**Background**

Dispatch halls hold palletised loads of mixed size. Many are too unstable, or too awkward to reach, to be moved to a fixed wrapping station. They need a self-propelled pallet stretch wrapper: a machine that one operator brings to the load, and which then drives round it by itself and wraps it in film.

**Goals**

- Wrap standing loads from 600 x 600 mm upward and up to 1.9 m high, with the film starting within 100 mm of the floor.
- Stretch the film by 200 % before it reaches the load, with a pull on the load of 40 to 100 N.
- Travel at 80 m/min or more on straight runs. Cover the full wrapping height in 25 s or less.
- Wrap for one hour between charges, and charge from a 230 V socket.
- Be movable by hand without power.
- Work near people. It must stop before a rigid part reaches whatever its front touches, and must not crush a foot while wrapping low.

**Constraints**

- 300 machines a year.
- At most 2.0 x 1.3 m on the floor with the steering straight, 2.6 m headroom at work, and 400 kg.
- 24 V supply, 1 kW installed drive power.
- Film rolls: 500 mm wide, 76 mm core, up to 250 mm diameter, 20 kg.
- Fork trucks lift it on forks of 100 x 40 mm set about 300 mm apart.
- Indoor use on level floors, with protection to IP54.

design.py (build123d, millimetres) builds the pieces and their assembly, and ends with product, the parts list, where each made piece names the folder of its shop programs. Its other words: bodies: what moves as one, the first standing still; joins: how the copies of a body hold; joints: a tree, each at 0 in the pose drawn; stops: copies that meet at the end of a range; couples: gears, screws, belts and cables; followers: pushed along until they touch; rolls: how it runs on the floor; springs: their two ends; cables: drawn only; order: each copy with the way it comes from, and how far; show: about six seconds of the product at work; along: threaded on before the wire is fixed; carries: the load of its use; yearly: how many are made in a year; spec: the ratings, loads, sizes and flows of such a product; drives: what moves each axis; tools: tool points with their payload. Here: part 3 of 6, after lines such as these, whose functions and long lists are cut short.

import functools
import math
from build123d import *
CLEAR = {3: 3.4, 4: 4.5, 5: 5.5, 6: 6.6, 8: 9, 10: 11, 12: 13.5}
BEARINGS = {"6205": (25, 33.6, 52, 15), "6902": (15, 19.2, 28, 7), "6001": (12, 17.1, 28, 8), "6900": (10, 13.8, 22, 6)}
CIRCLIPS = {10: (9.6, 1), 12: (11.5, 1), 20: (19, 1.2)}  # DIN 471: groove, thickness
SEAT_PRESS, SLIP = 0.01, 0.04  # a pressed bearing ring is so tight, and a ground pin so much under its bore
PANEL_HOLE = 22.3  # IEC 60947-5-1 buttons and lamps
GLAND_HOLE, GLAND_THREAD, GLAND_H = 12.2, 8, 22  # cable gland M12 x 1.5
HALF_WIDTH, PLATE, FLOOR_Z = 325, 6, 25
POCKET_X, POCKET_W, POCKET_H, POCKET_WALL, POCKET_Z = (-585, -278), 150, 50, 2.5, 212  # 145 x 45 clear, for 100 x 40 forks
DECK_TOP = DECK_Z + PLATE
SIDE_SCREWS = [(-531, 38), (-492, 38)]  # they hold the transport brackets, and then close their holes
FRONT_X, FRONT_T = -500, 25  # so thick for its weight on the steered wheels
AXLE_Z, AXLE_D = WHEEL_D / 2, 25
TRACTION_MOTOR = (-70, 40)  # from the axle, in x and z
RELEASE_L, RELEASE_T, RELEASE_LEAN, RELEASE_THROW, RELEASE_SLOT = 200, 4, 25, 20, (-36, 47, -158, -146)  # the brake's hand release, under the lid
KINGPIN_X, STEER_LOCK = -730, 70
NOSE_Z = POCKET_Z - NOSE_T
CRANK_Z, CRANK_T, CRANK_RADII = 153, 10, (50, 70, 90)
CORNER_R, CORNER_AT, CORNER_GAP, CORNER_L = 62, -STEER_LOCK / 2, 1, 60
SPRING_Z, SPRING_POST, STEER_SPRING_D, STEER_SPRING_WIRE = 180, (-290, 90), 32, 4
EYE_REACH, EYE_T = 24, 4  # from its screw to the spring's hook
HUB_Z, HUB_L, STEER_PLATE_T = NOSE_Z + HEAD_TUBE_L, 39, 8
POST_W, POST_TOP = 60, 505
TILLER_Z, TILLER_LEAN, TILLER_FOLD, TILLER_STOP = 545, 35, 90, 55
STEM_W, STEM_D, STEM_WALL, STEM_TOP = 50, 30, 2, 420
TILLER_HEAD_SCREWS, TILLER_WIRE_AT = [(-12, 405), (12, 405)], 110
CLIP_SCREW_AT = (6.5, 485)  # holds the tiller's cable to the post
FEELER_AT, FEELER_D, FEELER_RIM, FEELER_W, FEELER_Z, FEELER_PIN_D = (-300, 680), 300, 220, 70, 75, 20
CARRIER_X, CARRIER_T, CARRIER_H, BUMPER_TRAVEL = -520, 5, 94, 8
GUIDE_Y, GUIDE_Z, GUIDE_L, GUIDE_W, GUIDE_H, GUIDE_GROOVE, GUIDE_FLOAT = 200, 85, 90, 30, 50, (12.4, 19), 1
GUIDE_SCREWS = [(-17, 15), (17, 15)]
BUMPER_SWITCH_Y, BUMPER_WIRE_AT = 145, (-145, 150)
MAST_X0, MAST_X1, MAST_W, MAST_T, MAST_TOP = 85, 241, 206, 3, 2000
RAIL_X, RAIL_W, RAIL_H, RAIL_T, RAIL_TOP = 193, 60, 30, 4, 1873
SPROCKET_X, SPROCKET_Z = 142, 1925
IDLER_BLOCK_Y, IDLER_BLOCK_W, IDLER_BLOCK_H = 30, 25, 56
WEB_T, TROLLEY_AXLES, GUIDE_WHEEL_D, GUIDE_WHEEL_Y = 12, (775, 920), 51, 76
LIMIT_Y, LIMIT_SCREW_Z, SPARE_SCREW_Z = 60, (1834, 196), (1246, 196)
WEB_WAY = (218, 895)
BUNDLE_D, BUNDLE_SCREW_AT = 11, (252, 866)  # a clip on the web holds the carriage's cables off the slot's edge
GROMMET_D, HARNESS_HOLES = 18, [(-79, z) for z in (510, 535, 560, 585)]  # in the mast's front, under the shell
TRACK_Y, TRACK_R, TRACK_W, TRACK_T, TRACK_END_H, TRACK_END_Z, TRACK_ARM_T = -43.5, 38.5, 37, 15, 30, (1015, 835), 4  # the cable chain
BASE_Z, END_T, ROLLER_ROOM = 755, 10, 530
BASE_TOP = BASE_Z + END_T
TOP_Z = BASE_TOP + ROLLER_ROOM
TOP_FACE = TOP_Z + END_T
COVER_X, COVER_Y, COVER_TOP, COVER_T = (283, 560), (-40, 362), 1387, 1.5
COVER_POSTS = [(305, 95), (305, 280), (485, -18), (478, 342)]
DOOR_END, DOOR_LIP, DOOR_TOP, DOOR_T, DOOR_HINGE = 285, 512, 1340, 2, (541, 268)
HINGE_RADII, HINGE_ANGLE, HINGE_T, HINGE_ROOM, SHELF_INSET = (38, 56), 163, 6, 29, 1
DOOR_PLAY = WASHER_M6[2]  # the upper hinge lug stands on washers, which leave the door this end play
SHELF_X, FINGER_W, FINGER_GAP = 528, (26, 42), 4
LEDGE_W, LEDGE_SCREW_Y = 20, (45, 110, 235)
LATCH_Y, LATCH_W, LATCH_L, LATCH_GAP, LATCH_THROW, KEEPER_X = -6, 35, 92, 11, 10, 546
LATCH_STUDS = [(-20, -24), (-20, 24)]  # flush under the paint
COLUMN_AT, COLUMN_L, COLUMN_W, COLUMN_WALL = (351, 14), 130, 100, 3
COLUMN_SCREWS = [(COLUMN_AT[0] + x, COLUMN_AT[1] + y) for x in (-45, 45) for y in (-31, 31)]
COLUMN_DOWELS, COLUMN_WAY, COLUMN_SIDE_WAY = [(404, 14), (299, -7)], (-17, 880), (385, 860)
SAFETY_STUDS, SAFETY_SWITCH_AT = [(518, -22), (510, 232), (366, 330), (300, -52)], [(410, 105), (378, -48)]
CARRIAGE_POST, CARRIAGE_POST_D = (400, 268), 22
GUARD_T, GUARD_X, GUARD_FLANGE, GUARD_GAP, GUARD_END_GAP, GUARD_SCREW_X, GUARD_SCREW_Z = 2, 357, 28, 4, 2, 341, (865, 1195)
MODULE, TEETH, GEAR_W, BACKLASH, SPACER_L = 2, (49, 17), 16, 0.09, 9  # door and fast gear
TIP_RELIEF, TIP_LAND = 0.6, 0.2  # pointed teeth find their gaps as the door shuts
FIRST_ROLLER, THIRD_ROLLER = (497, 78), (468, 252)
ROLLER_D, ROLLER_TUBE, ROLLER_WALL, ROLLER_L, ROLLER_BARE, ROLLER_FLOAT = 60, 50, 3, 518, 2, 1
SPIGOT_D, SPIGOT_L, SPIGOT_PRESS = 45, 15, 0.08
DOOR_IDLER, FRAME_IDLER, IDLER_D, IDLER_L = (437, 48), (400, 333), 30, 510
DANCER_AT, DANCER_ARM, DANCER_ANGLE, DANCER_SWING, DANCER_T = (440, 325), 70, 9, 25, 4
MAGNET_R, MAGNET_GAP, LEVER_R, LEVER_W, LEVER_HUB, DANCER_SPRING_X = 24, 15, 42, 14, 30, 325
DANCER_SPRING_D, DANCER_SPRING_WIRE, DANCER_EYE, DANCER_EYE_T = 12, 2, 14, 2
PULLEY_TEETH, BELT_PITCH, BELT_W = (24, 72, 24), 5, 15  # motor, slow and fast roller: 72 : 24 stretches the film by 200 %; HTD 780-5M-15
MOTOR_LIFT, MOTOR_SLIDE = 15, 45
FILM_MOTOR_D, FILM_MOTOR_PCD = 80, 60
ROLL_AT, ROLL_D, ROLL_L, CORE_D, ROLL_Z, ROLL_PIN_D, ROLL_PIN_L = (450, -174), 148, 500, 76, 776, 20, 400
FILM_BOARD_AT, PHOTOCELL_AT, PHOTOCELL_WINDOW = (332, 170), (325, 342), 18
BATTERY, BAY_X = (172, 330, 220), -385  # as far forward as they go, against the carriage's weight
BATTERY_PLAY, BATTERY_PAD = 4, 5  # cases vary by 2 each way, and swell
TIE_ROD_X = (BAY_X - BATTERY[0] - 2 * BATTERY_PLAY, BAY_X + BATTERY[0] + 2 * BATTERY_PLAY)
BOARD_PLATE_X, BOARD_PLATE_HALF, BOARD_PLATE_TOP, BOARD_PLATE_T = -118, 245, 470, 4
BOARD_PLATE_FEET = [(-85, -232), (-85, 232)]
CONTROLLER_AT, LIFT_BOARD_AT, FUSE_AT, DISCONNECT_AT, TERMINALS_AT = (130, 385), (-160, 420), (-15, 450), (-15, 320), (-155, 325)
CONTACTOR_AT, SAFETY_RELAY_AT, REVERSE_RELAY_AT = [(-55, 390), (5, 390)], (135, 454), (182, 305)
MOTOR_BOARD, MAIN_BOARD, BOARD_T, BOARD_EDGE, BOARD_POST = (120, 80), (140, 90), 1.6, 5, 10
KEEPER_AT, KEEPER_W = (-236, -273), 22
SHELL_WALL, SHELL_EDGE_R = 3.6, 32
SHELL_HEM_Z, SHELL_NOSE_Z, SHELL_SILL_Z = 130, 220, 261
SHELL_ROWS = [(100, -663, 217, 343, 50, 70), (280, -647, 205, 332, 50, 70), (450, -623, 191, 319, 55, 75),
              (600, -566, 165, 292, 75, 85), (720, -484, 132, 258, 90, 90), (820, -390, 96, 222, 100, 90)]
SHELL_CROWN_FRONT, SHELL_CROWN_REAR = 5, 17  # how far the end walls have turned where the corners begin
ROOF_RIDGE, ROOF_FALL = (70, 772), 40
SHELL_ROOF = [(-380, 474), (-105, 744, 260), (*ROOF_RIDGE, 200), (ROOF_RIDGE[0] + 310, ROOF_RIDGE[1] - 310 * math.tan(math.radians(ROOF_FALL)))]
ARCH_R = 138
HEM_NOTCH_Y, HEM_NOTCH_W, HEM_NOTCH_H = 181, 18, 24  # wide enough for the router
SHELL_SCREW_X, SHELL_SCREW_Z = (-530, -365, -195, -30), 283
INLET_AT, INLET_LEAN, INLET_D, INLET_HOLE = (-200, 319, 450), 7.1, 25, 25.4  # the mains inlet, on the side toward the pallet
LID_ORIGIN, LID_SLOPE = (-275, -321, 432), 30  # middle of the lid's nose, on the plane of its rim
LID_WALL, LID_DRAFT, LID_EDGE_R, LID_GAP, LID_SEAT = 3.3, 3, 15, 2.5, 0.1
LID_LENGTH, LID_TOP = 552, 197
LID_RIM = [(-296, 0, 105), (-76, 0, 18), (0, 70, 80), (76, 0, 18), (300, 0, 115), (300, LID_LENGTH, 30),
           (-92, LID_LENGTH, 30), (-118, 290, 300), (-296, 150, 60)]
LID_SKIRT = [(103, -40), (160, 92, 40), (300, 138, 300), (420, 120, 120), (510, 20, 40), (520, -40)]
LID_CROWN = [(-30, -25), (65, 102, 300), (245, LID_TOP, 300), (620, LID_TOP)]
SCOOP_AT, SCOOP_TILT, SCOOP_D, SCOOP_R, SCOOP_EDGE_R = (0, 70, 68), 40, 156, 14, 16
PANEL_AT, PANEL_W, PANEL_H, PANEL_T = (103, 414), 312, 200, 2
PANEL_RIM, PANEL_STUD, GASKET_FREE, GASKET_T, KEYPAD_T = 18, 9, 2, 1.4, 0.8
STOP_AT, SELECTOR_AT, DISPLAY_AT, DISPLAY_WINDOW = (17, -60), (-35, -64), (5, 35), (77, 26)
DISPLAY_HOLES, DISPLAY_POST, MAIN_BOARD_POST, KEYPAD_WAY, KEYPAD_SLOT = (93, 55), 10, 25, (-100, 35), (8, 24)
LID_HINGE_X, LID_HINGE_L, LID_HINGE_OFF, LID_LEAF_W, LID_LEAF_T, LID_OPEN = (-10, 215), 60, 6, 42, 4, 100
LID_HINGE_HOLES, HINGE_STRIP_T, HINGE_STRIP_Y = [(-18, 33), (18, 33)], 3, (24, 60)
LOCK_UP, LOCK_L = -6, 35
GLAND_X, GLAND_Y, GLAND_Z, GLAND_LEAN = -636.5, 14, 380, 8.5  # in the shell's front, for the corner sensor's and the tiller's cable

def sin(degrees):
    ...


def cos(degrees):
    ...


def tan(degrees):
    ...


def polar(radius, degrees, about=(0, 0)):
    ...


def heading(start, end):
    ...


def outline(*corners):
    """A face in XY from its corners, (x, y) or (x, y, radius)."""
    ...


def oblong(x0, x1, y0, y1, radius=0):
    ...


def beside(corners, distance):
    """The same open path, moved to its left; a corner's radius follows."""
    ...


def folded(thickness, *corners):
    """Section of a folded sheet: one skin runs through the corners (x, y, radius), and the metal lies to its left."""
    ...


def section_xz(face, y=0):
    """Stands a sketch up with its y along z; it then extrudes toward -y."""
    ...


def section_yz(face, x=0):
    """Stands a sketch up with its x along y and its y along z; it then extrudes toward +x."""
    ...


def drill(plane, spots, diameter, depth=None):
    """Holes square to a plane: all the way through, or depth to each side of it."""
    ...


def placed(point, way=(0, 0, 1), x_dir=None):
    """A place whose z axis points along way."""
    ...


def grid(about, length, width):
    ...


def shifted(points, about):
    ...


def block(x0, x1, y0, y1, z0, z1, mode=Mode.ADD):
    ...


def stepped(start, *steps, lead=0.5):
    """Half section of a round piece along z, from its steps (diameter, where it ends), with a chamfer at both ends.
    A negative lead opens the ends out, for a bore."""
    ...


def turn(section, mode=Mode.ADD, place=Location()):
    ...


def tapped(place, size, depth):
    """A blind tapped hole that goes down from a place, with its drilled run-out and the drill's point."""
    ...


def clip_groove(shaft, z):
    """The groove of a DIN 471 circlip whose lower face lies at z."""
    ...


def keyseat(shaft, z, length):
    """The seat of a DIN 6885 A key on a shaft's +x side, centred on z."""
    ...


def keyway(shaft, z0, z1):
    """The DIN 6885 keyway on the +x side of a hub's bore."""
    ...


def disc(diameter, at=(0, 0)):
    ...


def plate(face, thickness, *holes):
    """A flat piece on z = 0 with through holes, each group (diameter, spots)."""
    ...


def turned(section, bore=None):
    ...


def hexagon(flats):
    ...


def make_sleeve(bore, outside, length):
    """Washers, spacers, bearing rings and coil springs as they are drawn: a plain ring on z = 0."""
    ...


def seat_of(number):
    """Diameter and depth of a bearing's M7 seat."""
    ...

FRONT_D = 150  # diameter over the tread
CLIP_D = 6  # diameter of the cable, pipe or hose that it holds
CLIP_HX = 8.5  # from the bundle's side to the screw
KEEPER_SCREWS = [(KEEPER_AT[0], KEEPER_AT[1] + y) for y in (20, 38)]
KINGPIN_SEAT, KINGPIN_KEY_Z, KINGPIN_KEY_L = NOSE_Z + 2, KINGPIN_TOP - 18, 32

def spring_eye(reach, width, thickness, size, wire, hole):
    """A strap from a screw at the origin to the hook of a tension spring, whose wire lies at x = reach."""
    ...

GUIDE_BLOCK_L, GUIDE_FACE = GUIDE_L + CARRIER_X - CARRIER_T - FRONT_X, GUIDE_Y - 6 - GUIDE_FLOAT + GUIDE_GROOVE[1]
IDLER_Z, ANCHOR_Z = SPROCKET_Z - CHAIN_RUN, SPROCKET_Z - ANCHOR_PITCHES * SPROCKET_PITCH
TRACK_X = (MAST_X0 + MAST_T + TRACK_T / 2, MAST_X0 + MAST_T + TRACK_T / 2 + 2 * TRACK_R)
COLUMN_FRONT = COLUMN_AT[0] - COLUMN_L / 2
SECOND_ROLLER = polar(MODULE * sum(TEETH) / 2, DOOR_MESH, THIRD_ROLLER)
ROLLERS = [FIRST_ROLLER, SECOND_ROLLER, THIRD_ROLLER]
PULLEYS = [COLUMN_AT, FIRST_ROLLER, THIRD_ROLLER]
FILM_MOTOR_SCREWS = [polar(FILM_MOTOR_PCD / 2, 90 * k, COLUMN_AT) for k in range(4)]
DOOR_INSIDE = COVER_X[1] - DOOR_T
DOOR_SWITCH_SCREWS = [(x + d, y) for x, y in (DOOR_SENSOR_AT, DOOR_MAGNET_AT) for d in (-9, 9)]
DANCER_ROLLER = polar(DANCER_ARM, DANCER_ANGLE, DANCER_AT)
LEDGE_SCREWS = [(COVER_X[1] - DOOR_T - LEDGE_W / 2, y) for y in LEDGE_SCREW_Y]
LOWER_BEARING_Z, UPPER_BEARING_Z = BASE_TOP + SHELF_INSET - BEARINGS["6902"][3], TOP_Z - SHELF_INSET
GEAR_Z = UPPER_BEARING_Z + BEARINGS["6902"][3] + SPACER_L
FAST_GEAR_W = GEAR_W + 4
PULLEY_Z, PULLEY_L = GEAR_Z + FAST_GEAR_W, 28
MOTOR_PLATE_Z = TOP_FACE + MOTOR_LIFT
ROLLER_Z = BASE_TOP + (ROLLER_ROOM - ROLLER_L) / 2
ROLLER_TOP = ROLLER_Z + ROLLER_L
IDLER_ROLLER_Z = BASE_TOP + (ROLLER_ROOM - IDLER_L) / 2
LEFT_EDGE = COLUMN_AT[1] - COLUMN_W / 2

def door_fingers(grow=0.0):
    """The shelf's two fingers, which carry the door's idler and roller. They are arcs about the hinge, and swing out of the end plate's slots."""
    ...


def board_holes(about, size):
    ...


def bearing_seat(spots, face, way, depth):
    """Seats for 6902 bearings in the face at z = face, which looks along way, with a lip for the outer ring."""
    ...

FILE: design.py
def make_carriage_post():
    with BuildPart() as post:
        extrude(disc(CARRIAGE_POST_D), ROLLER_ROOM)
        tapped(Pos(0, 0, ROLLER_ROOM), 10, 20)
        tapped(placed((0, 0, 0), (0, 0, -1)), 10, 20)
        for z in GUARD_SCREW_Z:
            tapped(placed((CARRIAGE_POST_D / 2, 0, z - BASE_TOP), (1, 0, 0)), 5, 10)
    return post.part


# the guard's return lies on the post, and points at the fast roller's axis
GUARD_AIM = heading(THIRD_ROLLER, CARRIAGE_POST) - math.degrees(math.asin(CARRIAGE_POST_D / 2 / math.dist(THIRD_ROLLER, CARRIAGE_POST)))
GUARD_ON_COLUMN = [placed((GUARD_SCREW_X, LEFT_EDGE + COLUMN_W + GUARD_T, z), (0, 1, 0)) for z in GUARD_SCREW_Z]
GUARD_ON_POST = [placed((*polar(CARRIAGE_POST_D / 2 + GUARD_T, GUARD_AIM - 90, CARRIAGE_POST), z), polar(1, GUARD_AIM - 90)) for z in GUARD_SCREW_Z]


def make_roller_guard():
    """Shuts the side from which the geared rollers draw in. It runs from the column round the post, and ends square to the fast
    roller, too close for a finger."""
    wall, corner = LEFT_EDGE + COLUMN_W, polar((GUARD_X - THIRD_ROLLER[0]) / cos(GUARD_AIM), GUARD_AIM, THIRD_ROLLER)
    section = folded(GUARD_T, (GUARD_X - GUARD_FLANGE, wall), (GUARD_X, wall, 2 * GUARD_T), (*corner, GUARD_T), polar(ROLLER_D / 2 + GUARD_GAP, GUARD_AIM, THIRD_ROLLER))
    with BuildPart() as guard:
        extrude(Pos(0, 0, BASE_TOP + GUARD_END_GAP) * section, ROLLER_ROOM - 2 * GUARD_END_GAP)
        for places, diameter in ((GUARD_ON_COLUMN, CLEAR[6]), (GUARD_ON_POST, CLEAR[5])):
            for place in places:
                drill(place, [(0, 0)], diameter, 2 * GUARD_T)
    return guard.part


def make_top_cover():
    (x0, x1), (y0, y1), t, r, high = COVER_X, COVER_Y, COVER_T, 2 * COVER_T, COVER_TOP - TOP_FACE
    with BuildPart() as cover:
        extrude(section_xz(folded(t, (x1, 0), (x1, high, r), (x0, high, r), (x0, 0)), y1 - r - 0.5), y1 - y0 - 2 * r - 1)
        extrude(section_yz(folded(t, (y1, 0), (y1, high, r), (y0, high, r), (y0, 0)), x0 + r + 0.5), x1 - x0 - 2 * r - 1)
        notch = DOOR_TOP + 3 - TOP_FACE
        extrude(section_xz(outline((DOOR_LIP - 4, -1), (x1 + 1, -1), (x1 + 1, notch), (DOOR_LIP - 4, notch, 22)), y0 + t), t, mode=Mode.SUBTRACT)
        extrude(section_yz(outline((y0, -1), (DOOR_END + 8, -1), (DOOR_END + 8, notch, 3), (y0, notch)), x1 - t), t, mode=Mode.SUBTRACT)
        drill(Plane.XY.offset(high), COVER_POSTS, CLEAR[5], 5)
        drill(Plane.XZ.offset(-y1), [(PHOTOCELL_AT[0], 20)], PHOTOCELL_WINDOW, 5)
    return cover.part


# ---------------------------------------------------------------- stretch rollers and their drive
def make_roller_tube():
    """Bored at each end for its journal, which is pressed in."""
    seat = SPIGOT_L + 1
    return turned(stepped(0, (ROLLER_TUBE, ROLLER_L), lead=0), stepped(0, (SPIGOT_D, seat), (ROLLER_TUBE - 2 * ROLLER_WALL, ROLLER_L - seat), (SPIGOT_D, ROLLER_L), lead=-0.5))


def make_roller_cover():
    """Vulcanised on to its tube."""
    return make_sleeve(ROLLER_TUBE, ROLLER_D, ROLLER_L - 2 * ROLLER_BARE)


GEAR_BORE, MOTOR_KEY = 15.02, (PULLEY_Z + PULLEY_L / 2, 20)
# for each roller: where its upper journal ends, and the middle and length of its key
JOURNAL_ENDS = (PULLEY_Z + PULLEY_L - 0.5, GEAR_Z + GEAR_W - 0.5, PULLEY_Z + PULLEY_L - 0.5)
JOURNAL_KEYS = ((PULLEY_Z + 12, 20), (GEAR_Z + 7, 12), (GEAR_Z + 20, 36))


def journal(end, key=None):
    """A roller's end, with z outward from the end of its tube. The upper one, with the key, is clamped to its bearing.

    The lower one is pressed into its bearing until the top plate lies home; the room at its shoulder takes up the frame's tolerance.
    """
    room, tight = (0, 0) if key else (ROLLER_FLOAT, SEAT_PRESS)
    with BuildPart() as stub:
        turn(stepped(-SPIGOT_L, (SPIGOT_D + SPIGOT_PRESS, 0), (ROLLER_TUBE, 2), (19, UPPER_BEARING_Z - ROLLER_TOP - room), (15 + tight, end - ROLLER_TOP)))
        if key:
            keyseat(15, key[0] - ROLLER_TOP, key[1])
            tapped(Pos(0, 0, end - ROLLER_TOP), 5, 10)
    return stub.part


def make_lower_journal():
    return journal(ROLLER_TOP + ROLLER_Z - LOWER_BEARING_Z)


def make_slow_journal():
    return journal(JOURNAL_ENDS[0], JOURNAL_KEYS[0])


def make_door_journal():
    return journal(JOURNAL_ENDS[1], JOURNAL_KEYS[1])


def make_fast_journal():
    return journal(JOURNAL_ENDS[2], JOURNAL_KEYS[2])


def gear_outline(teeth):
    """Involute teeth of 20 degrees with pointed tips, one of them on +x."""
    pitch = MODULE * teeth / 2
    base, root, tip = pitch * cos(20), pitch - 1.25 * MODULE, pitch + MODULE

    def half_width(radius):
        pressure = math.acos(min(base / radius, 1))
        return 90 / teeth + math.degrees(tan(20) - math.radians(20) - math.tan(pressure) + pressure - BACKLASH / 2 / pitch)

    start = max(base, root)
    radii, edges = [start + (tip - TIP_RELIEF - start) * f for f in (0, 0.12, 0.35, 0.65, 1)], []
    for k in range(teeth):
        middle = 360 * k / teeth
        rise, fall = ([polar(r, middle + way * half_width(r)) for r in radii] for way in (-1, 1))
        foot = [polar(root, middle + a) for a in (-half_width(start), half_width(start), 180 / teeth, 360 / teeth - half_width(start))]
        land = [polar(tip, middle + way * math.degrees(TIP_LAND / 2 / tip)) for way in (-1, 1)]
        edges += [Edge.make_spline([Vector(p) for p in rise]), *[Edge.make_line(a, b) for a, b in zip([rise[-1], *land], [*land, fall[-1]])],
                  Edge.make_spline([Vector(p) for p in reversed(fall)]), Edge.make_three_point_arc(*foot[1:])]
        if start > root:
            edges += [Edge.make_line(foot[0], rise[0]), Edge.make_line(fall[0], foot[1])]
    return Face(Wire(edges))


def gear(teeth, width):
    with BuildPart() as wheel:
        extrude(gear_outline(teeth), width, dir=(0, 0, 1))
        turn(stepped(0, (GEAR_BORE, width), lead=-0.5), Mode.SUBTRACT)
        keyway(15, 0, width)
    return wheel.part


def make_door_gear():
    return gear(TEETH[0], GEAR_W)


def make_fast_gear():
    return gear(TEETH[1], FAST_GEAR_W)


def pulley_radius(teeth):
    """Over the teeth of an HTD 5M pulley."""
    return teeth * BELT_PITCH / 2 / math.pi - 0.57


def make_pulley(teeth, bore):
    radius = pulley_radius(teeth)
    with BuildPart() as pulley:
        turn(stepped(0, (min(1.5 * radius, 38), 8), (2 * radius + 5, 9.5), (2 * radius, PULLEY_L - 1.5), (2 * radius + 5, PULLEY_L), lead=0))
        drill(Plane.XY.offset(18), [polar(radius - 0.6, 360 * k / teeth) for k in range(teeth)], 3.1, 8.5)
        drill(Plane.XY, [(0, 0)], bore)
        keyway(bore, 0, PULLEY_L)
    return pulley.part


def make_belt():
    """One belt round the three pulleys: its back without its teeth."""
    wheels = [(spot, pulley_radius(teeth)) for spot, teeth in zip(PULLEYS, PULLEY_TEETH)]
    pairs = list(zip(wheels, wheels[1:] + wheels[:1]))
    leaves = [heading(a, b) - math.degrees(math.acos((r - s) / math.dist(a, b))) for (a, r), (b, s) in pairs]

    def loop(out):
        edges = []
        for ((a, r), (b, s)), meets, angle in zip(pairs, leaves[-1:] + leaves, leaves):
            edges += [Edge.make_three_point_arc(*[polar(r + out, meets + f * ((angle - meets) % 360), a) for f in (0, 0.5, 1)]),
                      Edge.make_line(polar(r + out, angle, a), polar(s + out, angle, b))]
        return Wire(edges)

    with BuildPart() as belt:
        extrude(Face(loop(1.7), [loop(0)]), BELT_W, dir=(0, 0, 1))
    return belt.part


def make_film_motor():
    with BuildPart() as motor:
        turn(stepped(-235, (FILM_MOTOR_D - 3, -75), (66, -62), (FILM_MOTOR_D, 0), (40, 3), lead=1))
        drill(Plane.XY, [(0, 0)], 12.1, 40)
        for spot in shifted(FILM_MOTOR_SCREWS, COLUMN_AT):
            tapped(Pos(*spot), 6, 12)
    return motor.part


def make_film_motor_shaft():
    end = JOURNAL_ENDS[0] - MOTOR_PLATE_Z
    with BuildPart() as shaft:
        turn(stepped(-40, (12, 4), (17, PULLEY_Z - MOTOR_PLATE_Z), (12, end)))
        keyseat(12, MOTOR_KEY[0] - MOTOR_PLATE_Z, MOTOR_KEY[1])
        tapped(Pos(0, 0, end), 4, 10)
    return shaft.part


def make_motor_plate():
    """Its slots let the motor move against the belt, and its notch lets the cables up."""
    x, y = COLUMN_AT
    with BuildPart() as mount:
        add(plate(oblong(x - 56, x + 56, y - 41, y + 41, 9), PLATE, (40.3, [COLUMN_AT]), (CLEAR[6], FILM_MOTOR_SCREWS)))
        for spot in COLUMN_SCREWS:
            extrude(Location((*spot, 0), MOTOR_SLIDE) * oblong(-7, 7, -4.5, 4.5, 4.5), PLATE, mode=Mode.SUBTRACT)
        extrude(oblong(x - 70, x - 41, y - 14, y + 14, 5), PLATE, mode=Mode.SUBTRACT)
    return mount.part


# ---------------------------------------------------------------- idlers and dancer
# The film runs from the roll round door idler, slow, door and fast roller and frame idler, and under the dancer's roller to the load.
# 30 N in it lift the dancer off its stop, and 120 N swing it right out.
def make_idler_roller():
    seat, width = seat_of("6900")
    return turned(stepped(0, (IDLER_D, IDLER_L)), stepped(0, (seat, width), (IDLER_D - 10, IDLER_L - width), (seat, IDLER_L), lead=-0.4))


def spindle(length):
    """An idler's fixed spindle, about its middle."""
    with BuildPart() as rod:
        shoulder = IDLER_L / 2 - BEARINGS["6900"][3]
        turn(stepped(-length / 2, (10, -shoulder), (12, shoulder), (10, length / 2)))
        clip_groove(10, IDLER_L / 2 + 0.1)
        clip_groove(10, -IDLER_L / 2 - 0.1 - CIRCLIPS[10][1])
        for way in (-1, 1):
            tapped(placed((0, 0, way * length / 2), (0, 0, way)), 6, 14)
    return rod.part


def make_frame_spindle():
    return spindle(ROLLER_ROOM)


def make_door_spindle():
    return spindle(ROLLER_ROOM - 2 * SHELF_INSET)


DANCER_ROOM = ROLLER_ROOM - 2 * (DANCER_T + 1) - 0.4
DANCER_LEVER_Z, DANCER_LEVER_H = TOP_FACE + 1, 14


def make_dancer_spindle():
    return spindle(DANCER_ROOM)


def make_dancer_shaft():
    with BuildPart() as shaft:
        turn(stepped(BASE_Z, (11.95, DANCER_LEVER_Z + DANCER_LEVER_H)))
        drill(Plane.YZ, [(0, DANCER_LEVER_Z + DANCER_LEVER_H / 2)], 4)
    return shaft.part


def make_dancer_arm():
    return plate(oblong(-11, DANCER_ARM + 11, -11, 11, 11), DANCER_T, (12.2, [(0, 0)]), (CLEAR[6], [(DANCER_ARM, 0)]))


def make_magnet_lever():
    half = LEVER_W / 2
    with BuildPart() as lever:
        extrude(oblong(-half, half, -LEVER_R - half, 26, half), DANCER_LEVER_H)
        extrude(disc(LEVER_HUB), DANCER_LEVER_H)
        drill(Plane.XY, [(0, 0)], 12.2)
        drill(Plane.XY, [(0, -LEVER_R)], 3.3)
        drill(Plane.YZ, [(0, DANCER_LEVER_H / 2)], 4)
        drill(Plane.YZ.offset(half), [(-MAGNET_R, DANCER_LEVER_H / 2)], 10.1, 3)
    return lever.part


DANCER_SPRING_L = DANCER_AT[0] - DANCER_SPRING_X - 2 * DANCER_EYE


def make_dancer_spring():
    return make_sleeve(DANCER_SPRING_D - 2 * DANCER_SPRING_WIRE, DANCER_SPRING_D, DANCER_SPRING_L)


def make_dancer_eye():
    return spring_eye(DANCER_EYE, 8, DANCER_EYE_T, 4, DANCER_SPRING_WIRE, 3)

def make_sensor(height):
    """A block sensor with two fixing holes."""
    return plate(oblong(-8, 8, -14, 14, 2), height, (3.2, [(0, -9), (0, 9)]))


# ---------------------------------------------------------------- door
LATCHES = [placed((COVER_X[1], LATCH_Y, TOP_Z - LATCH_GAP - LATCH_L / 2), (1, 0, 0), (0, 0, 1)),
           placed((COVER_X[1], LATCH_Y, BASE_TOP + LATCH_GAP + LATCH_L / 2), (1, 0, 0), (0, 0, -1))]


def make_door():
    with BuildPart() as door:
        extrude(Pos(0, 0, BASE_Z) * folded(DOOR_T, (DOOR_LIP, COVER_Y[0]), (COVER_X[1], COVER_Y[0], 2 * DOOR_T), (COVER_X[1], DOOR_END)), DOOR_TOP - BASE_Z)
        corner = outline((DOOR_LIP - 1, DOOR_TOP + 1), (DOOR_LIP - 1, DOOR_TOP - 19), (DOOR_LIP, DOOR_TOP - 19), (DOOR_LIP, DOOR_TOP, 19), (DOOR_LIP + 19, DOOR_TOP), (DOOR_LIP + 19, DOOR_TOP + 1))
        extrude(section_xz(corner, COVER_Y[0] + DOOR_T), DOOR_T, mode=Mode.SUBTRACT)
        for place in LATCHES:
            extrude(place * oblong(-0.3 - LATCH_L / 2, LATCH_L / 2 + 0.3, -0.3 - LATCH_W / 2, LATCH_W / 2 + 0.3, 5), -DOOR_T, mode=Mode.SUBTRACT)
            drill(place, LATCH_STUDS, 4, 5)
    return door.part


def door_shelf(face, way, *holes):
    """Carries the door's roller and idler, between the fingers of the end plate."""
    with BuildPart() as shelf:
        extrude(outline((SHELF_X, 8, 3), (DOOR_INSIDE, 8), (DOOR_INSIDE, DOOR_END - 1), (SHELF_X, DOOR_END - 1, 12)), END_T)
        extrude(door_fingers(), END_T, dir=(0, 0, 1))
        for diameter, spots in ((CLEAR[6], [DOOR_IDLER, *LEDGE_SCREWS]), (12, [DOOR_HINGE]), *holes):
            drill(Plane.XY, spots, diameter)
        bearing_seat([SECOND_ROLLER], face, way, BEARINGS["6902"][3])
    return shelf.part


def make_lower_shelf():
    return door_shelf(END_T, 1)


def make_upper_shelf():
    return door_shelf(0, -1, (3, DOOR_SWITCH_SCREWS[2:]))


def make_door_ledge():
    return plate(oblong(DOOR_INSIDE - LEDGE_W, DOOR_INSIDE, LEDGE_SCREW_Y[0] - 15, LEDGE_SCREW_Y[-1] + 12), END_T, (6, LEDGE_SCREWS))


def make_hinge_lug():
    """Carries the hinge's pin. It is shifted in the end plate's clearance holes to set the door gear's backlash, and then tightened."""
    return plate(oblong(-11, HINGE_RADII[1] + 10, -10, 10, 9), HINGE_T, (10, [(0, 0)]), (6, [(radius, 0) for radius in HINGE_RADII]))


BOLT_BACK = KEEPER_X - 0.2 - COVER_X[1]


def make_latch_body():
    """Flush slam latch: z out of the door's face, x toward its bolt."""
    half_l, half_w = LATCH_L / 2, LATCH_W / 2
    with BuildPart() as body:
        extrude(Pos(0, 0, 2.5) * oblong(-half_l, half_l, -half_w, half_w, 5), -30.5)
        (x, y), _ = LATCH_STUDS
        extrude(Pos(0, 0, -DOOR_T) * oblong(x - 8, x + 8, y - 5, 5 - y, 3), -3)
        drill(Plane.XY, LATCH_STUDS, CLEAR[4])
        extrude(Pos(0, 0, 2.5) * oblong(8 - half_l, -8, 6 - half_w, half_w - 6, 3), -11, mode=Mode.SUBTRACT)  # finger well
        block(half_l - 50, half_l, -6.1, 6.1, BOLT_BACK - 10.1, BOLT_BACK + 0.1, Mode.SUBTRACT)
        block(-8, 22, -4.1, 4.1, BOLT_BACK, 2.5, Mode.SUBTRACT)
        extrude(Pos(0, 0, 2.5) * oblong(-9, 32, 6 - half_w, half_w - 6, 3), -2.5, mode=Mode.SUBTRACT)
    return body.part


def make_latch_bolt():
    tip = LATCH_L / 2 + LATCH_GAP + LATCH_THROW - 2
    with BuildPart() as bolt:
        extrude(section_xz(outline((6, BOLT_BACK), (tip, BOLT_BACK), (tip, BOLT_BACK - 2), (tip - 9, BOLT_BACK - 10), (6, BOLT_BACK - 10))), 6, both=True)
        block(8, 22, -4, 4, BOLT_BACK, 0.1)
        extrude(Pos(0, 0, 0.1) * oblong(2, 31, 6.2 - LATCH_W / 2, LATCH_W / 2 - 6.2, 3), 2.4)  # the slide that the finger pulls
    return bolt.part


# ---------------------------------------------------------------- roll holder
CONE_Z = BASE_TOP + 1
SPOOL_D, SPOOL_SEAT, CONE_L, DRAG_WASHER = 30, 25, 60, (70, 96)
ROLL_CLIP_Z = BASE_TOP + ROLL_PIN_L - 6


def make_roll_pin():
    with BuildPart() as pin:
        turn(stepped(0, (ROLL_PIN_D, ROLL_PIN_L), lead=1))  # bright bar h9
        clip_groove(ROLL_PIN_D, ROLL_CLIP_Z - BASE_TOP)
        tapped(placed((0, 0, 0), (0, 0, -1)), 10, 20)
    return pin.part


def make_lower_cone():
    """Centres a 76 film core, which stands on its flange."""
    seat, radius = ROLL_Z - CONE_Z, CORE_D / 2 - 0.3
    side = outline((0, 0), (49, 0), (50, 1), (50, seat), (radius, seat), (radius, CONE_L - 25), (radius - 12, CONE_L), (0, CONE_L))
    return turned(section_xz(side), stepped(0, (ROLL_PIN_D + 0.3, CONE_L - SPOOL_SEAT), (SPOOL_D - 0.09, CONE_L), lead=-0.5))


def make_upper_cone():
    radius = CORE_D / 2 - 0.3
    side = outline((0, 0), (radius - 1, 0), (radius, 1), (radius, CONE_L - 32), (radius - 18, CONE_L), (0, CONE_L))
    return turned(section_xz(side), stepped(0, (SPOOL_D - 0.09, SPOOL_SEAT), (ROLL_PIN_D + 0.3, CONE_L), lead=-0.5))


UPPER_CONE_Z = ROLL_CLIP_Z - 0.5 - CONE_L


def make_spool_tube():
    length = UPPER_CONE_Z + SPOOL_SEAT - (CONE_Z + CONE_L - SPOOL_SEAT)
    return turned(stepped(0, (SPOOL_D, SPOOL_SEAT), (SPOOL_D + 2, length - SPOOL_SEAT), (SPOOL_D, length)), stepped(0, (SPOOL_D - 6, length), lead=0))


def make_film_roll():
    return turned(stepped(0, (ROLL_D, ROLL_L), lead=2), stepped(0, (CORE_D, ROLL_L), lead=0))


# ---------------------------------------------------------------- shell and lid
def shell_ring(k, wall):
    """The shell's plan at one of its rows, or that of the room inside a wall."""
    z, front, rear, half, front_r, rear_r = SHELL_ROWS[k]
    below, above = SHELL_ROWS[max(k - 1, 0)], SHELL_ROWS[min(k + 1, len(SHELL_ROWS) - 1)]
    front_in, rear_in, side_in = (wall * math.hypot(1, (above[i] - below[i]) / (above[0] - below[0])) for i in (1, 2, 3))
    ends = []
    for tip, way, radius, turn in ((rear - rear_in, 1, rear_r - wall, SHELL_CROWN_REAR), (front + front_in, -1, front_r - wall, SHELL_CROWN_FRONT)):
        centre_y = half - side_in - radius
        centre_x = tip - way * (radius + centre_y * tan(turn / 2))
        corner = [(centre_x + way * radius * cos(a), way * (centre_y + radius * sin(a))) for a in (turn, 45 + turn / 2, 90)]
        ends.append([(x, -y) for x, y in reversed(corner)] + [(tip, 0)] + corner)
    edges = []
    for end, other in (ends, ends[::-1]):
        edges += [Edge.make_three_point_arc(*[(*p, z) for p in end[i:i + 3]]) for i in (0, 2, 4)]
        edges.append(Edge.make_line((*end[-1], z), (*other[0], z)))
    return Face(Wire(edges))


@functools.cache
def shell_form(wall=0.0):
    """The closed body of the shell: its outside, or with a wall the room in it."""
    roof = beside(SHELL_ROOF, -wall)
    with BuildPart() as form:
        loft([shell_ring(k, wall) for k in range(len(SHELL_ROWS))])
        extrude(section_yz(outline(*roof, (roof[-1][0], 900), (roof[0][0], 900))), 700, both=True, mode=Mode.SUBTRACT)
        top = form.faces().filter_by(lambda f: f.bounding_box().min.Z > SHELL_ROWS[1][0])
        rim = [e for e in top.edges() if sum(e.is_same(other) for other in top.edges()) == 1]
        fillet(rim, SHELL_EDGE_R - wall)
    return form.part


def lid_frame():
    return Location(LID_ORIGIN, (LID_SLOPE, 0, 0))


def lid_rim(grow=0.0, rim=LID_RIM):
    return outline(*beside([rim[-1][:2], *rim, rim[0][:2]], -grow)[1:-1])


def lid_opening():
    """Its corners at the hinges are tighter than the lid's, which swing through them."""
    return lid_rim(LID_GAP, [(x, y, 6 if y == LID_LENGTH else radius) for x, y, radius in LID_RIM])


def skirt_cut():
    """In the lid's y and z: what is trimmed off its front skirt inside the shell, so that it swings clear."""
    return outline(*LID_SKIRT)


def shell_side_cut():
    """What is trimmed off each side wall: the sill over the fork pockets and the wheel arch."""
    return outline((-700, 0), (-700, SHELL_NOSE_Z), (POCKET_X[0] - 2, SHELL_NOSE_Z, 8), (POCKET_X[0] - 2, SHELL_SILL_Z, 8),
                   (ARCH_R * tan(30), SHELL_SILL_Z, ARCH_R), (ARCH_R * tan(30) + (SHELL_SILL_Z - SHELL_HEM_Z) / tan(60), SHELL_HEM_Z, 20),
                   (260, SHELL_HEM_Z), (260, 0))


def hem_notch():
    """In y and z: the notch in the rear hem."""
    return oblong(HEM_NOTCH_Y - HEM_NOTCH_W / 2, HEM_NOTCH_Y + HEM_NOTCH_W / 2, SHELL_HEM_Z - 16, SHELL_HEM_Z + HEM_NOTCH_H, 8.5)


def mast_notch():
    return oblong(MAST_X0 - 6, 300, -MAST_W / 2 - 8, MAST_W / 2 + 8, 12)


def inlet_frame():
    return placed(INLET_AT, (0, cos(INLET_LEAN), sin(INLET_LEAN)), (1, 0, 0))


def gland_frames():
    return [placed((GLAND_X, y, GLAND_Z), (-cos(GLAND_LEAN), 0, sin(GLAND_LEAN)), (0, 1, 0)) for y in (-GLAND_Y, GLAND_Y)]


def make_mains_inlet():
    """With its sealing cap shut."""
    with BuildPart() as inlet:
        turn(stepped(-32, (INLET_D, 0), (34, 3), (30, 11), lead=1))
        block(-6, 6, -20, -12, 3, 9)
    return inlet.part


def make_shell():
    with BuildPart() as shell:
        add(shell_form())
        add(shell_form(SHELL_WALL), mode=Mode.SUBTRACT)
        extrude(section_xz(shell_side_cut()), 400, both=True, mode=Mode.SUBTRACT)
        extrude(mast_notch(), 900, mode=Mode.SUBTRACT)
        extrude(section_yz(hem_notch()), 300, mode=Mode.SUBTRACT)
        extrude(lid_frame() * lid_opening(), 300, mode=Mode.SUBTRACT)
        drill(Plane.XZ, [(x, SHELL_SCREW_Z) for x in SHELL_SCREW_X], 8)
        for place in gland_frames():
            drill(place, [(0, 0)], GLAND_HOLE, 10)
        drill(inlet_frame(), [(0, 0)], INLET_HOLE, 10)
        for place in hinge_holes(False):
            drill(lid_frame() * place, [(0, 0)], CLEAR[5], 15)
    return shell.part


@functools.cache
def lid_form(wall=0.0):
    """The closed body of the lid, reaching below its rim: its outside, or with a wall the room in it."""
    crown, under = beside(LID_CROWN, -wall), 60
    with BuildPart() as form:
        extrude(section_yz(outline(*crown, (crown[-1][0], -100), (crown[0][0], -100))), 400, both=True)
        dish = outline((0, -wall), (SCOOP_D / 2 - 12 + wall * tan(25), -wall, SCOOP_R + wall), (SCOOP_D / 2 + 38 + wall * tan(25), 60 - wall), (0, 60 - wall))
        revolve(scoop_frame() * section_xz(dish), Axis(Plane(scoop_frame()).origin, Plane(scoop_frame()).z_dir), mode=Mode.SUBTRACT)
        fillet(form.edges(Select.NEW), SCOOP_EDGE_R - wall)
        loft([Pos(0, 0, z) * lid_rim(-wall - z * tan(LID_DRAFT)) for z in (-under, LID_TOP + 10)], ruled=True, mode=Mode.INTERSECT)
        top = form.faces().filter_by(lambda f: f.bounding_box().min.Z > 1 - under)
        rim = [e for e in top.edges() if sum(e.is_same(other) for other in top.edges()) == 1]
        fillet(rim, LID_EDGE_R - wall)
    return form.part


def scoop_frame():
    return Location(SCOOP_AT, (SCOOP_TILT, 0, 0))


def make_lid():
    with BuildPart() as lid:
        add(lid_form())
        add(lid_form(LID_WALL), mode=Mode.SUBTRACT)
        split(bisect_by=Plane.XY.offset(LID_SEAT))
        extrude(section_yz(skirt_cut()), -400, mode=Mode.SUBTRACT)
        extrude(Pos(*PANEL_AT, LID_TOP) * panel_opening(), -10, mode=Mode.SUBTRACT)
        drill(Plane.XY.offset(LID_TOP), grid(PANEL_AT, *PANEL_STUDS), CLEAR[5], 10)
        drill(lock_frame(), [(0, 0)], 16.2, 10)
        for place in hinge_holes(True):
            drill(place, [(0, 0)], CLEAR[5], 15)
    return lid.part


def hinge_axis():
    """In the lid's y and z: the line that stands off the lid's end wall and the shell's roof alike."""
    ridge = (lid_frame().inverse() * Pos(0, *ROOF_RIDGE)).position
    roof = 90 - ROOF_FALL - LID_SLOPE
    wall_reach, roof_reach = LID_LENGTH * cos(LID_DRAFT) + LID_HINGE_OFF, ridge.Y * cos(roof) + ridge.Z * sin(roof) + LID_HINGE_OFF
    between = sin(roof - LID_DRAFT)
    return ((wall_reach * sin(roof) - roof_reach * sin(LID_DRAFT)) / between, (roof_reach * cos(LID_DRAFT) - wall_reach * cos(roof)) / between)


def hinge_leaves(on_lid, spots=LID_HINGE_X):
    """Each leaf's place, in the lid's frame: y along the leaf from the pin, z away from the wall that it lies on."""
    turned_to = (90 + LID_DRAFT, 180, 0) if on_lid else (-ROOF_FALL - LID_SLOPE, 0, 0)
    return [Location((x, *hinge_axis()), turned_to) for x in spots]


def hinge_holes(on_lid):
    return [leaf * Pos(x, y, LID_LEAF_T - LID_HINGE_OFF) for leaf in hinge_leaves(on_lid) for x, y in LID_HINGE_HOLES]


def make_hinge_leaf(middle):
    """One half of a torque hinge: with the middle knuckle and the pin, or with the two outer knuckles."""
    half, third, knuckle = LID_HINGE_L / 2, LID_HINGE_L / 6, LID_HINGE_OFF - 0.5
    with BuildPart() as leaf:
        block(-half, half, knuckle + 1, LID_LEAF_W, -LID_HINGE_OFF, LID_LEAF_T - LID_HINGE_OFF)
        for x0, x1 in [(0.05 - third, third - 0.05)] if middle else [(-half, -third), (third, half)]:
            extrude(section_yz(disc(2 * knuckle), x0), x1 - x0)
            block(x0, x1, 2, knuckle + 1, 1 - LID_HINGE_OFF, LID_LEAF_T - LID_HINGE_OFF)
        extrude(section_yz(disc(5 if middle else 5.04)), half, both=True, mode=Mode.ADD if middle else Mode.SUBTRACT)
        drill(Plane.XY, LID_HINGE_HOLES, 5.3)
    return leaf.part


def make_hinge_strip():
    """Lies behind the wall under both hinges, and spreads their torque along it."""
    half = (LID_HINGE_X[1] - LID_HINGE_X[0]) / 2
    return plate(oblong(-half - 35, half + 35, *HINGE_STRIP_Y, 6), HINGE_STRIP_T, (CLEAR[5], [(at + x, y) for at in (-half, half) for x, y in LID_HINGE_HOLES]))


def lock_frame():
    return scoop_frame() * Pos(0, LOCK_UP, 0)


def make_lock_body():
    with BuildPart() as body:
        turn(stepped(-LOCK_L, (16, 0), (19, 2), lead=0))
        drill(Plane.XY, [(0, 0)], 11.1)
    return body.part


def make_lock_nut_ring():
    return plate(hexagon(20), 3, (16, [(0, 0)]))


def make_lock_barrel():
    with BuildPart() as barrel:
        turn(stepped(-LOCK_L - 2.6, (7, -LOCK_L - 0.1), (11, 2.1), (13, 3), lead=0))
        block(-0.8, 0.8, -4, 4, -5, 3, Mode.SUBTRACT)  # key slot
    return barrel.part


def make_lock_cam():
    return plate(oblong(-9, 9, -9, 48, 8), 2.5, (7, [(0, 0)]))


def make_lock_keeper():
    """Stands on the deck."""
    t, lean = 3, 90 - LID_SLOPE - SCOOP_TILT
    catch = (lid_frame() * lock_frame() * Pos(0, 0, t + 0.2 - LOCK_L)).position
    face = (catch.Y - KEEPER_AT[1], catch.Z - DECK_TOP)
    knee = (0, face[1] - face[0] / tan(lean))
    with BuildPart() as keeper:
        extrude(section_yz(folded(t, polar(10, 90 - lean, face), (*knee, 2 * t), (0, 0, 2 * t), (48, 0))), KEEPER_W / 2, both=True)
        drill(Plane.XY, shifted(KEEPER_SCREWS, KEEPER_AT), CLEAR[5], 5)
    return keeper.part


# ---------------------------------------------------------------- control panel, about the middle of its underside
PANEL_STUDS = (PANEL_W - 2 * PANEL_STUD, PANEL_H - 2 * PANEL_STUD)
DISPLAY_POSTS = grid(DISPLAY_AT, *DISPLAY_HOLES)
MAIN_BOARD_POSTS = board_holes(DISPLAY_AT, MAIN_BOARD)


def panel_opening():
    return oblong(PANEL_RIM - PANEL_W / 2, PANEL_W / 2 - PANEL_RIM, PANEL_RIM - PANEL_H / 2, PANEL_H / 2 - PANEL_RIM, 12)


def panel_sheet(thickness, *holes):
    (x, y), (w, h) = DISPLAY_AT, DISPLAY_WINDOW
    with BuildPart() as sheet:
        add(plate(oblong(-PANEL_W / 2, PANEL_W / 2, -PANEL_H / 2, PANEL_H / 2, 8), thickness, (PANEL_HOLE, [STOP_AT, SELECTOR_AT]), *holes))
        extrude(oblong(x - w / 2, x + w / 2, y - h / 2, y + h / 2, 2), thickness, mode=Mode.SUBTRACT)
    return sheet.part


def make_panel():
    width, length = KEYPAD_SLOT
    with BuildPart() as panel:
        add(panel_sheet(PANEL_T, (4, grid((0, 0), *PANEL_STUDS)), (4.2, DISPLAY_POSTS + MAIN_BOARD_POSTS)))
        extrude(Pos(*KEYPAD_WAY) * oblong(-width / 2, width / 2, -length / 2, length / 2, 2), PANEL_T, mode=Mode.SUBTRACT)  # the keypad's tail and plug pass
    return panel.part


def make_keypad():
    """Its clear window over the display is drawn as an opening."""
    return panel_sheet(KEYPAD_T)


def make_panel_gasket():
    """Closed-cell foam as cut; the panel's nuts squeeze it by 30 %."""
    with BuildPart() as gasket:
        add(plate(oblong(-PANEL_W / 2, PANEL_W / 2, -PANEL_H / 2, PANEL_H / 2, 8), GASKET_FREE, (CLEAR[5], grid((0, 0), *PANEL_STUDS))))
        extrude(panel_opening(), GASKET_FREE, mode=Mode.SUBTRACT)
    return gasket.part


def make_selector_body():
    """A 22 mm selector switch: its collar on z = 0, its contact block below."""
    with BuildPart() as body:
        turn(stepped(-40, (22, 0), (29.5, 11), lead=0))
        drill(Plane.XY.offset(11), [(0, 0)], 16.1, 16)
    return body.part


def make_control_nut():
    return make_sleeve(22, 29, 6)


def make_selector_knob():
    with BuildPart() as knob:
        turn(stepped(-5, (16, 11.1), (24, 14), lead=0))
        extrude(Pos(0, 0, 14) * oblong(-14, 14, -3.5, 3.5, 3), 9)
    return knob.part


def make_display():
    """20 x 4 LCD module, from the front of its board."""
    with BuildPart() as display:
        add(plate(Pos(0, 0, -BOARD_T) * oblong(-49, 49, -30, 30), BOARD_T, (3.2, grid((0, 0), *DISPLAY_HOLES))))
        block(-48.5, 48.5, -20, 20, 0, DISPLAY_POST - PANEL_T - 0.2)
    return display.part


def make_flasher():
    return turned(section_xz(outline((0, -35), (11, -35), (11, 0), (14.5, 0), (14.5, 14, 6), (0, 14))))


# ---------------------------------------------------------------- electrics
def circuit_board(size):
    return plate(oblong(-size[0] / 2, size[0] / 2, -size[1] / 2, size[1] / 2, 3), BOARD_T, (3.2, board_holes((0, 0), size)))


def make_main_board():
    return circuit_board(MAIN_BOARD)


def make_motor_board():
    return circuit_board(MOTOR_BOARD)


POLE_AT, POLE_H = (-45, 125), 12


def make_battery():
    length, width, height = BATTERY
    with BuildPart() as battery:
        extrude(oblong(-length / 2, length / 2, -width / 2, width / 2, 8), height)
        for way in (-1, 1):
            extrude(Pos(0, 0, height) * disc(18, (POLE_AT[0], way * POLE_AT[1])), POLE_H)
    return battery.part


def make_battery_bar():
    return plate(oblong(TIE_ROD_X[0] - 14, TIE_ROD_X[1] + 14, -15, 15, 5), PLATE, (CLEAR[6], [(x, 0) for x in TIE_ROD_X]))


def make_battery_pad():
    return plate(oblong(BAY_X - BATTERY[0] + 7, BAY_X + BATTERY[0] - 7, -15, 15), BATTERY_PAD)


def make_battery_buffer():
    """Lines an angle, on its face toward the batteries."""
    return plate(oblong(-BATTERY_PLAY, 0, 0, 25), 2 * BATTERY[0])


def make_flanged_unit(length, width, height, size):
    """A bought box with a fixing ear at each end of its length."""
    with BuildPart() as unit:
        extrude(oblong(-length / 2, length / 2, -width / 2, width / 2, 4), height)
        extrude(oblong(-length / 2 - 16, length / 2 + 16, -9, 9, 4), 3)
        drill(Plane.XY, [(-length / 2 - 9, 0), (length / 2 + 9, 0)], CLEAR[size])
    return unit.part


def on_board_plate(spot, turn_by=0):
    return placed((BOARD_PLATE_X + BOARD_PLATE_T, *spot), (1, 0, 0), (0, 1, 0)) * Rot(0, 0, turn_by)


# each unit on the electrical plate: its places, and its length, width and height
PLATE_UNITS = {"Traction controller": ([on_board_plate(CONTROLLER_AT)], (140, 100, 45)),
               "Contactor": ([on_board_plate(spot, 90) for spot in CONTACTOR_AT], (50, 42, 60)),
               "Safety relay": ([on_board_plate(SAFETY_RELAY_AT)], (100, 23, 115)),
               "Reverse relay": ([on_board_plate(REVERSE_RELAY_AT)], (72, 23, 60)),
               "Main fuse": ([on_board_plate(FUSE_AT)], (60, 22, 25)),
               "Battery plug": ([on_board_plate(DISCONNECT_AT)], (82, 36, 18)),
               "Terminal block": ([on_board_plate(TERMINALS_AT)], (100, 44, 40))}
UNIT_SCREWS = [place * Pos(way * (size[0] / 2 + 9), 0, 3) for places, size in PLATE_UNITS.values() for place in places for way in (-1, 1)]


def make_electrical_plate():
    t = BOARD_PLATE_T
    with BuildPart() as mount:
        extrude(section_xz(folded(t, (BOARD_PLATE_X, BOARD_PLATE_TOP), (BOARD_PLATE_X, DECK_TOP, 2.5 * t), (BOARD_PLATE_X + 45, DECK_TOP))), BOARD_PLATE_HALF, both=True)
        drill(Plane.XY, BOARD_PLATE_FEET, CLEAR[6])
        drill(Plane.YZ, [(p.position.Y, p.position.Z) for p in UNIT_SCREWS], 4)
        drill(Plane.YZ, board_holes(LIFT_BOARD_AT, MOTOR_BOARD), 3)
    return mount.part


# ---------------------------------------------------------------- where the pieces stand
X, Y, Z = Vector(1, 0, 0), Vector(0, 1, 0), Vector(0, 0, 1)
SIDES = (-1, 1)


def lengthwise(y):
    """Stands up a plate that was drawn in x and z; it is thick toward -y."""
    return Location(Plane.XZ.offset(-y))


def crosswise(x):
    """Stands up a plate that was drawn in y and z; it is thick toward +x."""
    return Location(Plane.YZ.offset(x))


def upward(spots, z):
    return [Pos(*spot, z) for spot in spots]


def downward(spots, z):
    return [placed((*spot, z), -Z) for spot in spots]


def meshed(phase, teeth, at, other_teeth, other_at):
    """How far a gear is turned, so that its teeth stand in the gaps of one that is turned by phase."""
    line = heading(at, other_at)
    return line + 180 + ((line - phase) * teeth / 360 - 0.5) % 1 * 360 / other_teeth


DOOR_PHASE = meshed(0, TEETH[1], THIRD_ROLLER, TEETH[0], SECOND_ROLLER)
HOME = Location()
STEERING = Pos(KINGPIN_X, 0, 0)
TILLER = Pos(KINGPIN_X, 0, TILLER_Z) * Rot(0, TILLER_LEAN, 0)
FEELER = STEERING * Pos(*FEELER_AT)
REAR_WHEELS = [placed((0, 0, AXLE_Z), Y * way, Z) for way in SIDES]
FRONT_WHEELS = [placed((KINGPIN_X, 0, FRONT_D / 2), Y * way, Z) for way in SIDES]
MOTOR_AXIS = placed((TRACTION_MOTOR[0], 50, AXLE_Z + TRACTION_MOTOR[1]), -Y)
BRAKE_AXIS = MOTOR_AXIS * Pos(0, 0, 170)
BRAKE_RELEASE = placed((BRAKE_AXIS * Pos(0, 0, 30.1)).position, -Y, (sin(RELEASE_LEAN), 0, cos(RELEASE_LEAN)))
GLANDS = gland_frames()
STEM_GLAND = TILLER * placed((0, STEM_W / 2, TILLER_WIRE_AT), Y, Z)
CLIP_SEATS = [STEERING * placed((POST_W / 2, *CLIP_SCREW_AT), X, Y), placed((BUNDLE_SCREW_AT[0], -WEB_T / 2, BUNDLE_SCREW_AT[1]), -Y, -Z)]
CABLE_CLIP, BUNDLE_CLIP = (seat * Pos(-diameter / 2 - CLIP_HX, 0, 0) for seat, diameter in zip(CLIP_SEATS, (CLIP_D, BUNDLE_D)))
KINGPIN_BEARINGS = upward([(KINGPIN_X, 0)], KINGPIN_SEAT) + upward([(KINGPIN_X, 0)], HUB_Z - BEARINGS["6205"][3])
SPRING_EYES = [STEERING * Pos(-EYE_REACH, CRANK_RADII[-1], SPRING_Z - EYE_T / 2), Location((*SPRING_POST, SPRING_Z - EYE_T / 2), 180)]
GUIDES = [placed((FRONT_X - GUIDE_L, way * GUIDE_Y, GUIDE_Z), X) for way in SIDES]
GUIDE_BLOCKS = [placed((CARRIER_X - CARRIER_T - GUIDE_BLOCK_L / 2, way * GUIDE_FACE, GUIDE_Z), Y * -way, Z) for way in SIDES]
GUIDE_WASHERS = [placed((FRONT_X - GUIDE_L, way * (GUIDE_FACE - y), GUIDE_Z + z), -X) for way in SIDES for z, y in GUIDE_SCREWS]
SAFETY_SWITCHES = [*[placed((CARRIER_X - CARRIER_T, way * BUMPER_SWITCH_Y, GUIDE_Z), X, Y) for way in SIDES], *[placed((*spot, BASE_TOP), -Z, X) for spot in SAFETY_SWITCH_AT]]
CORNER_SPOT = polar(CORNER_R, CORNER_AT, (KINGPIN_X, 0))
SWITCH_NUTS = [*[place * Pos(0, 0, wall) for place, wall in zip(SAFETY_SWITCHES, (CARRIER_T, CARRIER_T, END_T, END_T))], Pos(*CORNER_SPOT, POCKET_Z), placed((*CORNER_SPOT, NOSE_Z), -Z)]
CABLE_BUSHES = [placed((FRONT_X, *BUMPER_WIRE_AT), X), placed((WEB_WAY[0], -WEB_T / 2, WEB_WAY[1]), Y), placed((FRONT_X + FRONT_T, *BUMPER_WIRE_AT), -X)]
GROMMETS = [*[placed((MAST_X0, *spot), X) for spot in HARNESS_HOLES], placed((COLUMN_FRONT, *COLUMN_WAY), X),
            *[placed((COLUMN_SIDE_WAY[0], COLUMN_AT[1] - way * COLUMN_W / 2, COLUMN_SIDE_WAY[1]), Y * way) for way in SIDES]]
TRACK_ENDS = [placed((x + way * TRACK_T / 2, TRACK_Y, z), X * -way, Y) for x, z, way in zip(TRACK_X, TRACK_END_Z, SIDES)]
SIDE_WASHERS = [placed((x, way * HALF_WIDTH, z), Y * way) for way in SIDES for x, z in SIDE_SCREWS]
LIFT_AXIS, IDLER_AXIS = (placed((SPROCKET_X, 0, z), Y, X) for z in (SPROCKET_Z, IDLER_Z))
IDLER_PIN_L = IDLER_BLOCK_Y - IDLER_BLOCK_W / 2 + 9
GUIDE_WHEELS = [placed((RAIL_X, way * GUIDE_WHEEL_Y, z), Y * way) for z in TROLLEY_AXLES for way in SIDES]
LIMIT_BRACKETS = [Pos(MAST_X1 - MAST_T, -LIMIT_Y, LIMIT_SCREW_Z[0]), Pos(MAST_X1 - MAST_T, LIMIT_Y, LIMIT_SCREW_Z[1]) * Rot(180, 0, 0)]
ROLLER_AXES = [Location((*spot, 0), phase) for spot, phase in zip(ROLLERS, (0, DOOR_PHASE, 0))]
HINGE_LUGS = [Location((*DOOR_HINGE, z), HINGE_ANGLE) for z in (BASE_Z - HINGE_T, TOP_FACE + DOOR_PLAY)]
ROLLER_BEARING_PLACES = upward(ROLLERS, LOWER_BEARING_Z) + upward(ROLLERS, UPPER_BEARING_Z)
FILM_MOTOR = Pos(*COLUMN_AT, MOTOR_PLATE_Z)
IDLERS = [FRAME_IDLER, DOOR_IDLER, DANCER_ROLLER]
IDLER_BEARING_PLACES = upward(IDLERS, IDLER_ROLLER_Z) + upward(IDLERS, IDLER_ROLLER_Z + IDLER_L - BEARINGS["6900"][3])
MIDDLE_Z = BASE_TOP + ROLLER_ROOM / 2

DANCER_ARM_Z = (MIDDLE_Z - DANCER_ROOM / 2 - DANCER_T, MIDDLE_Z + DANCER_ROOM / 2)
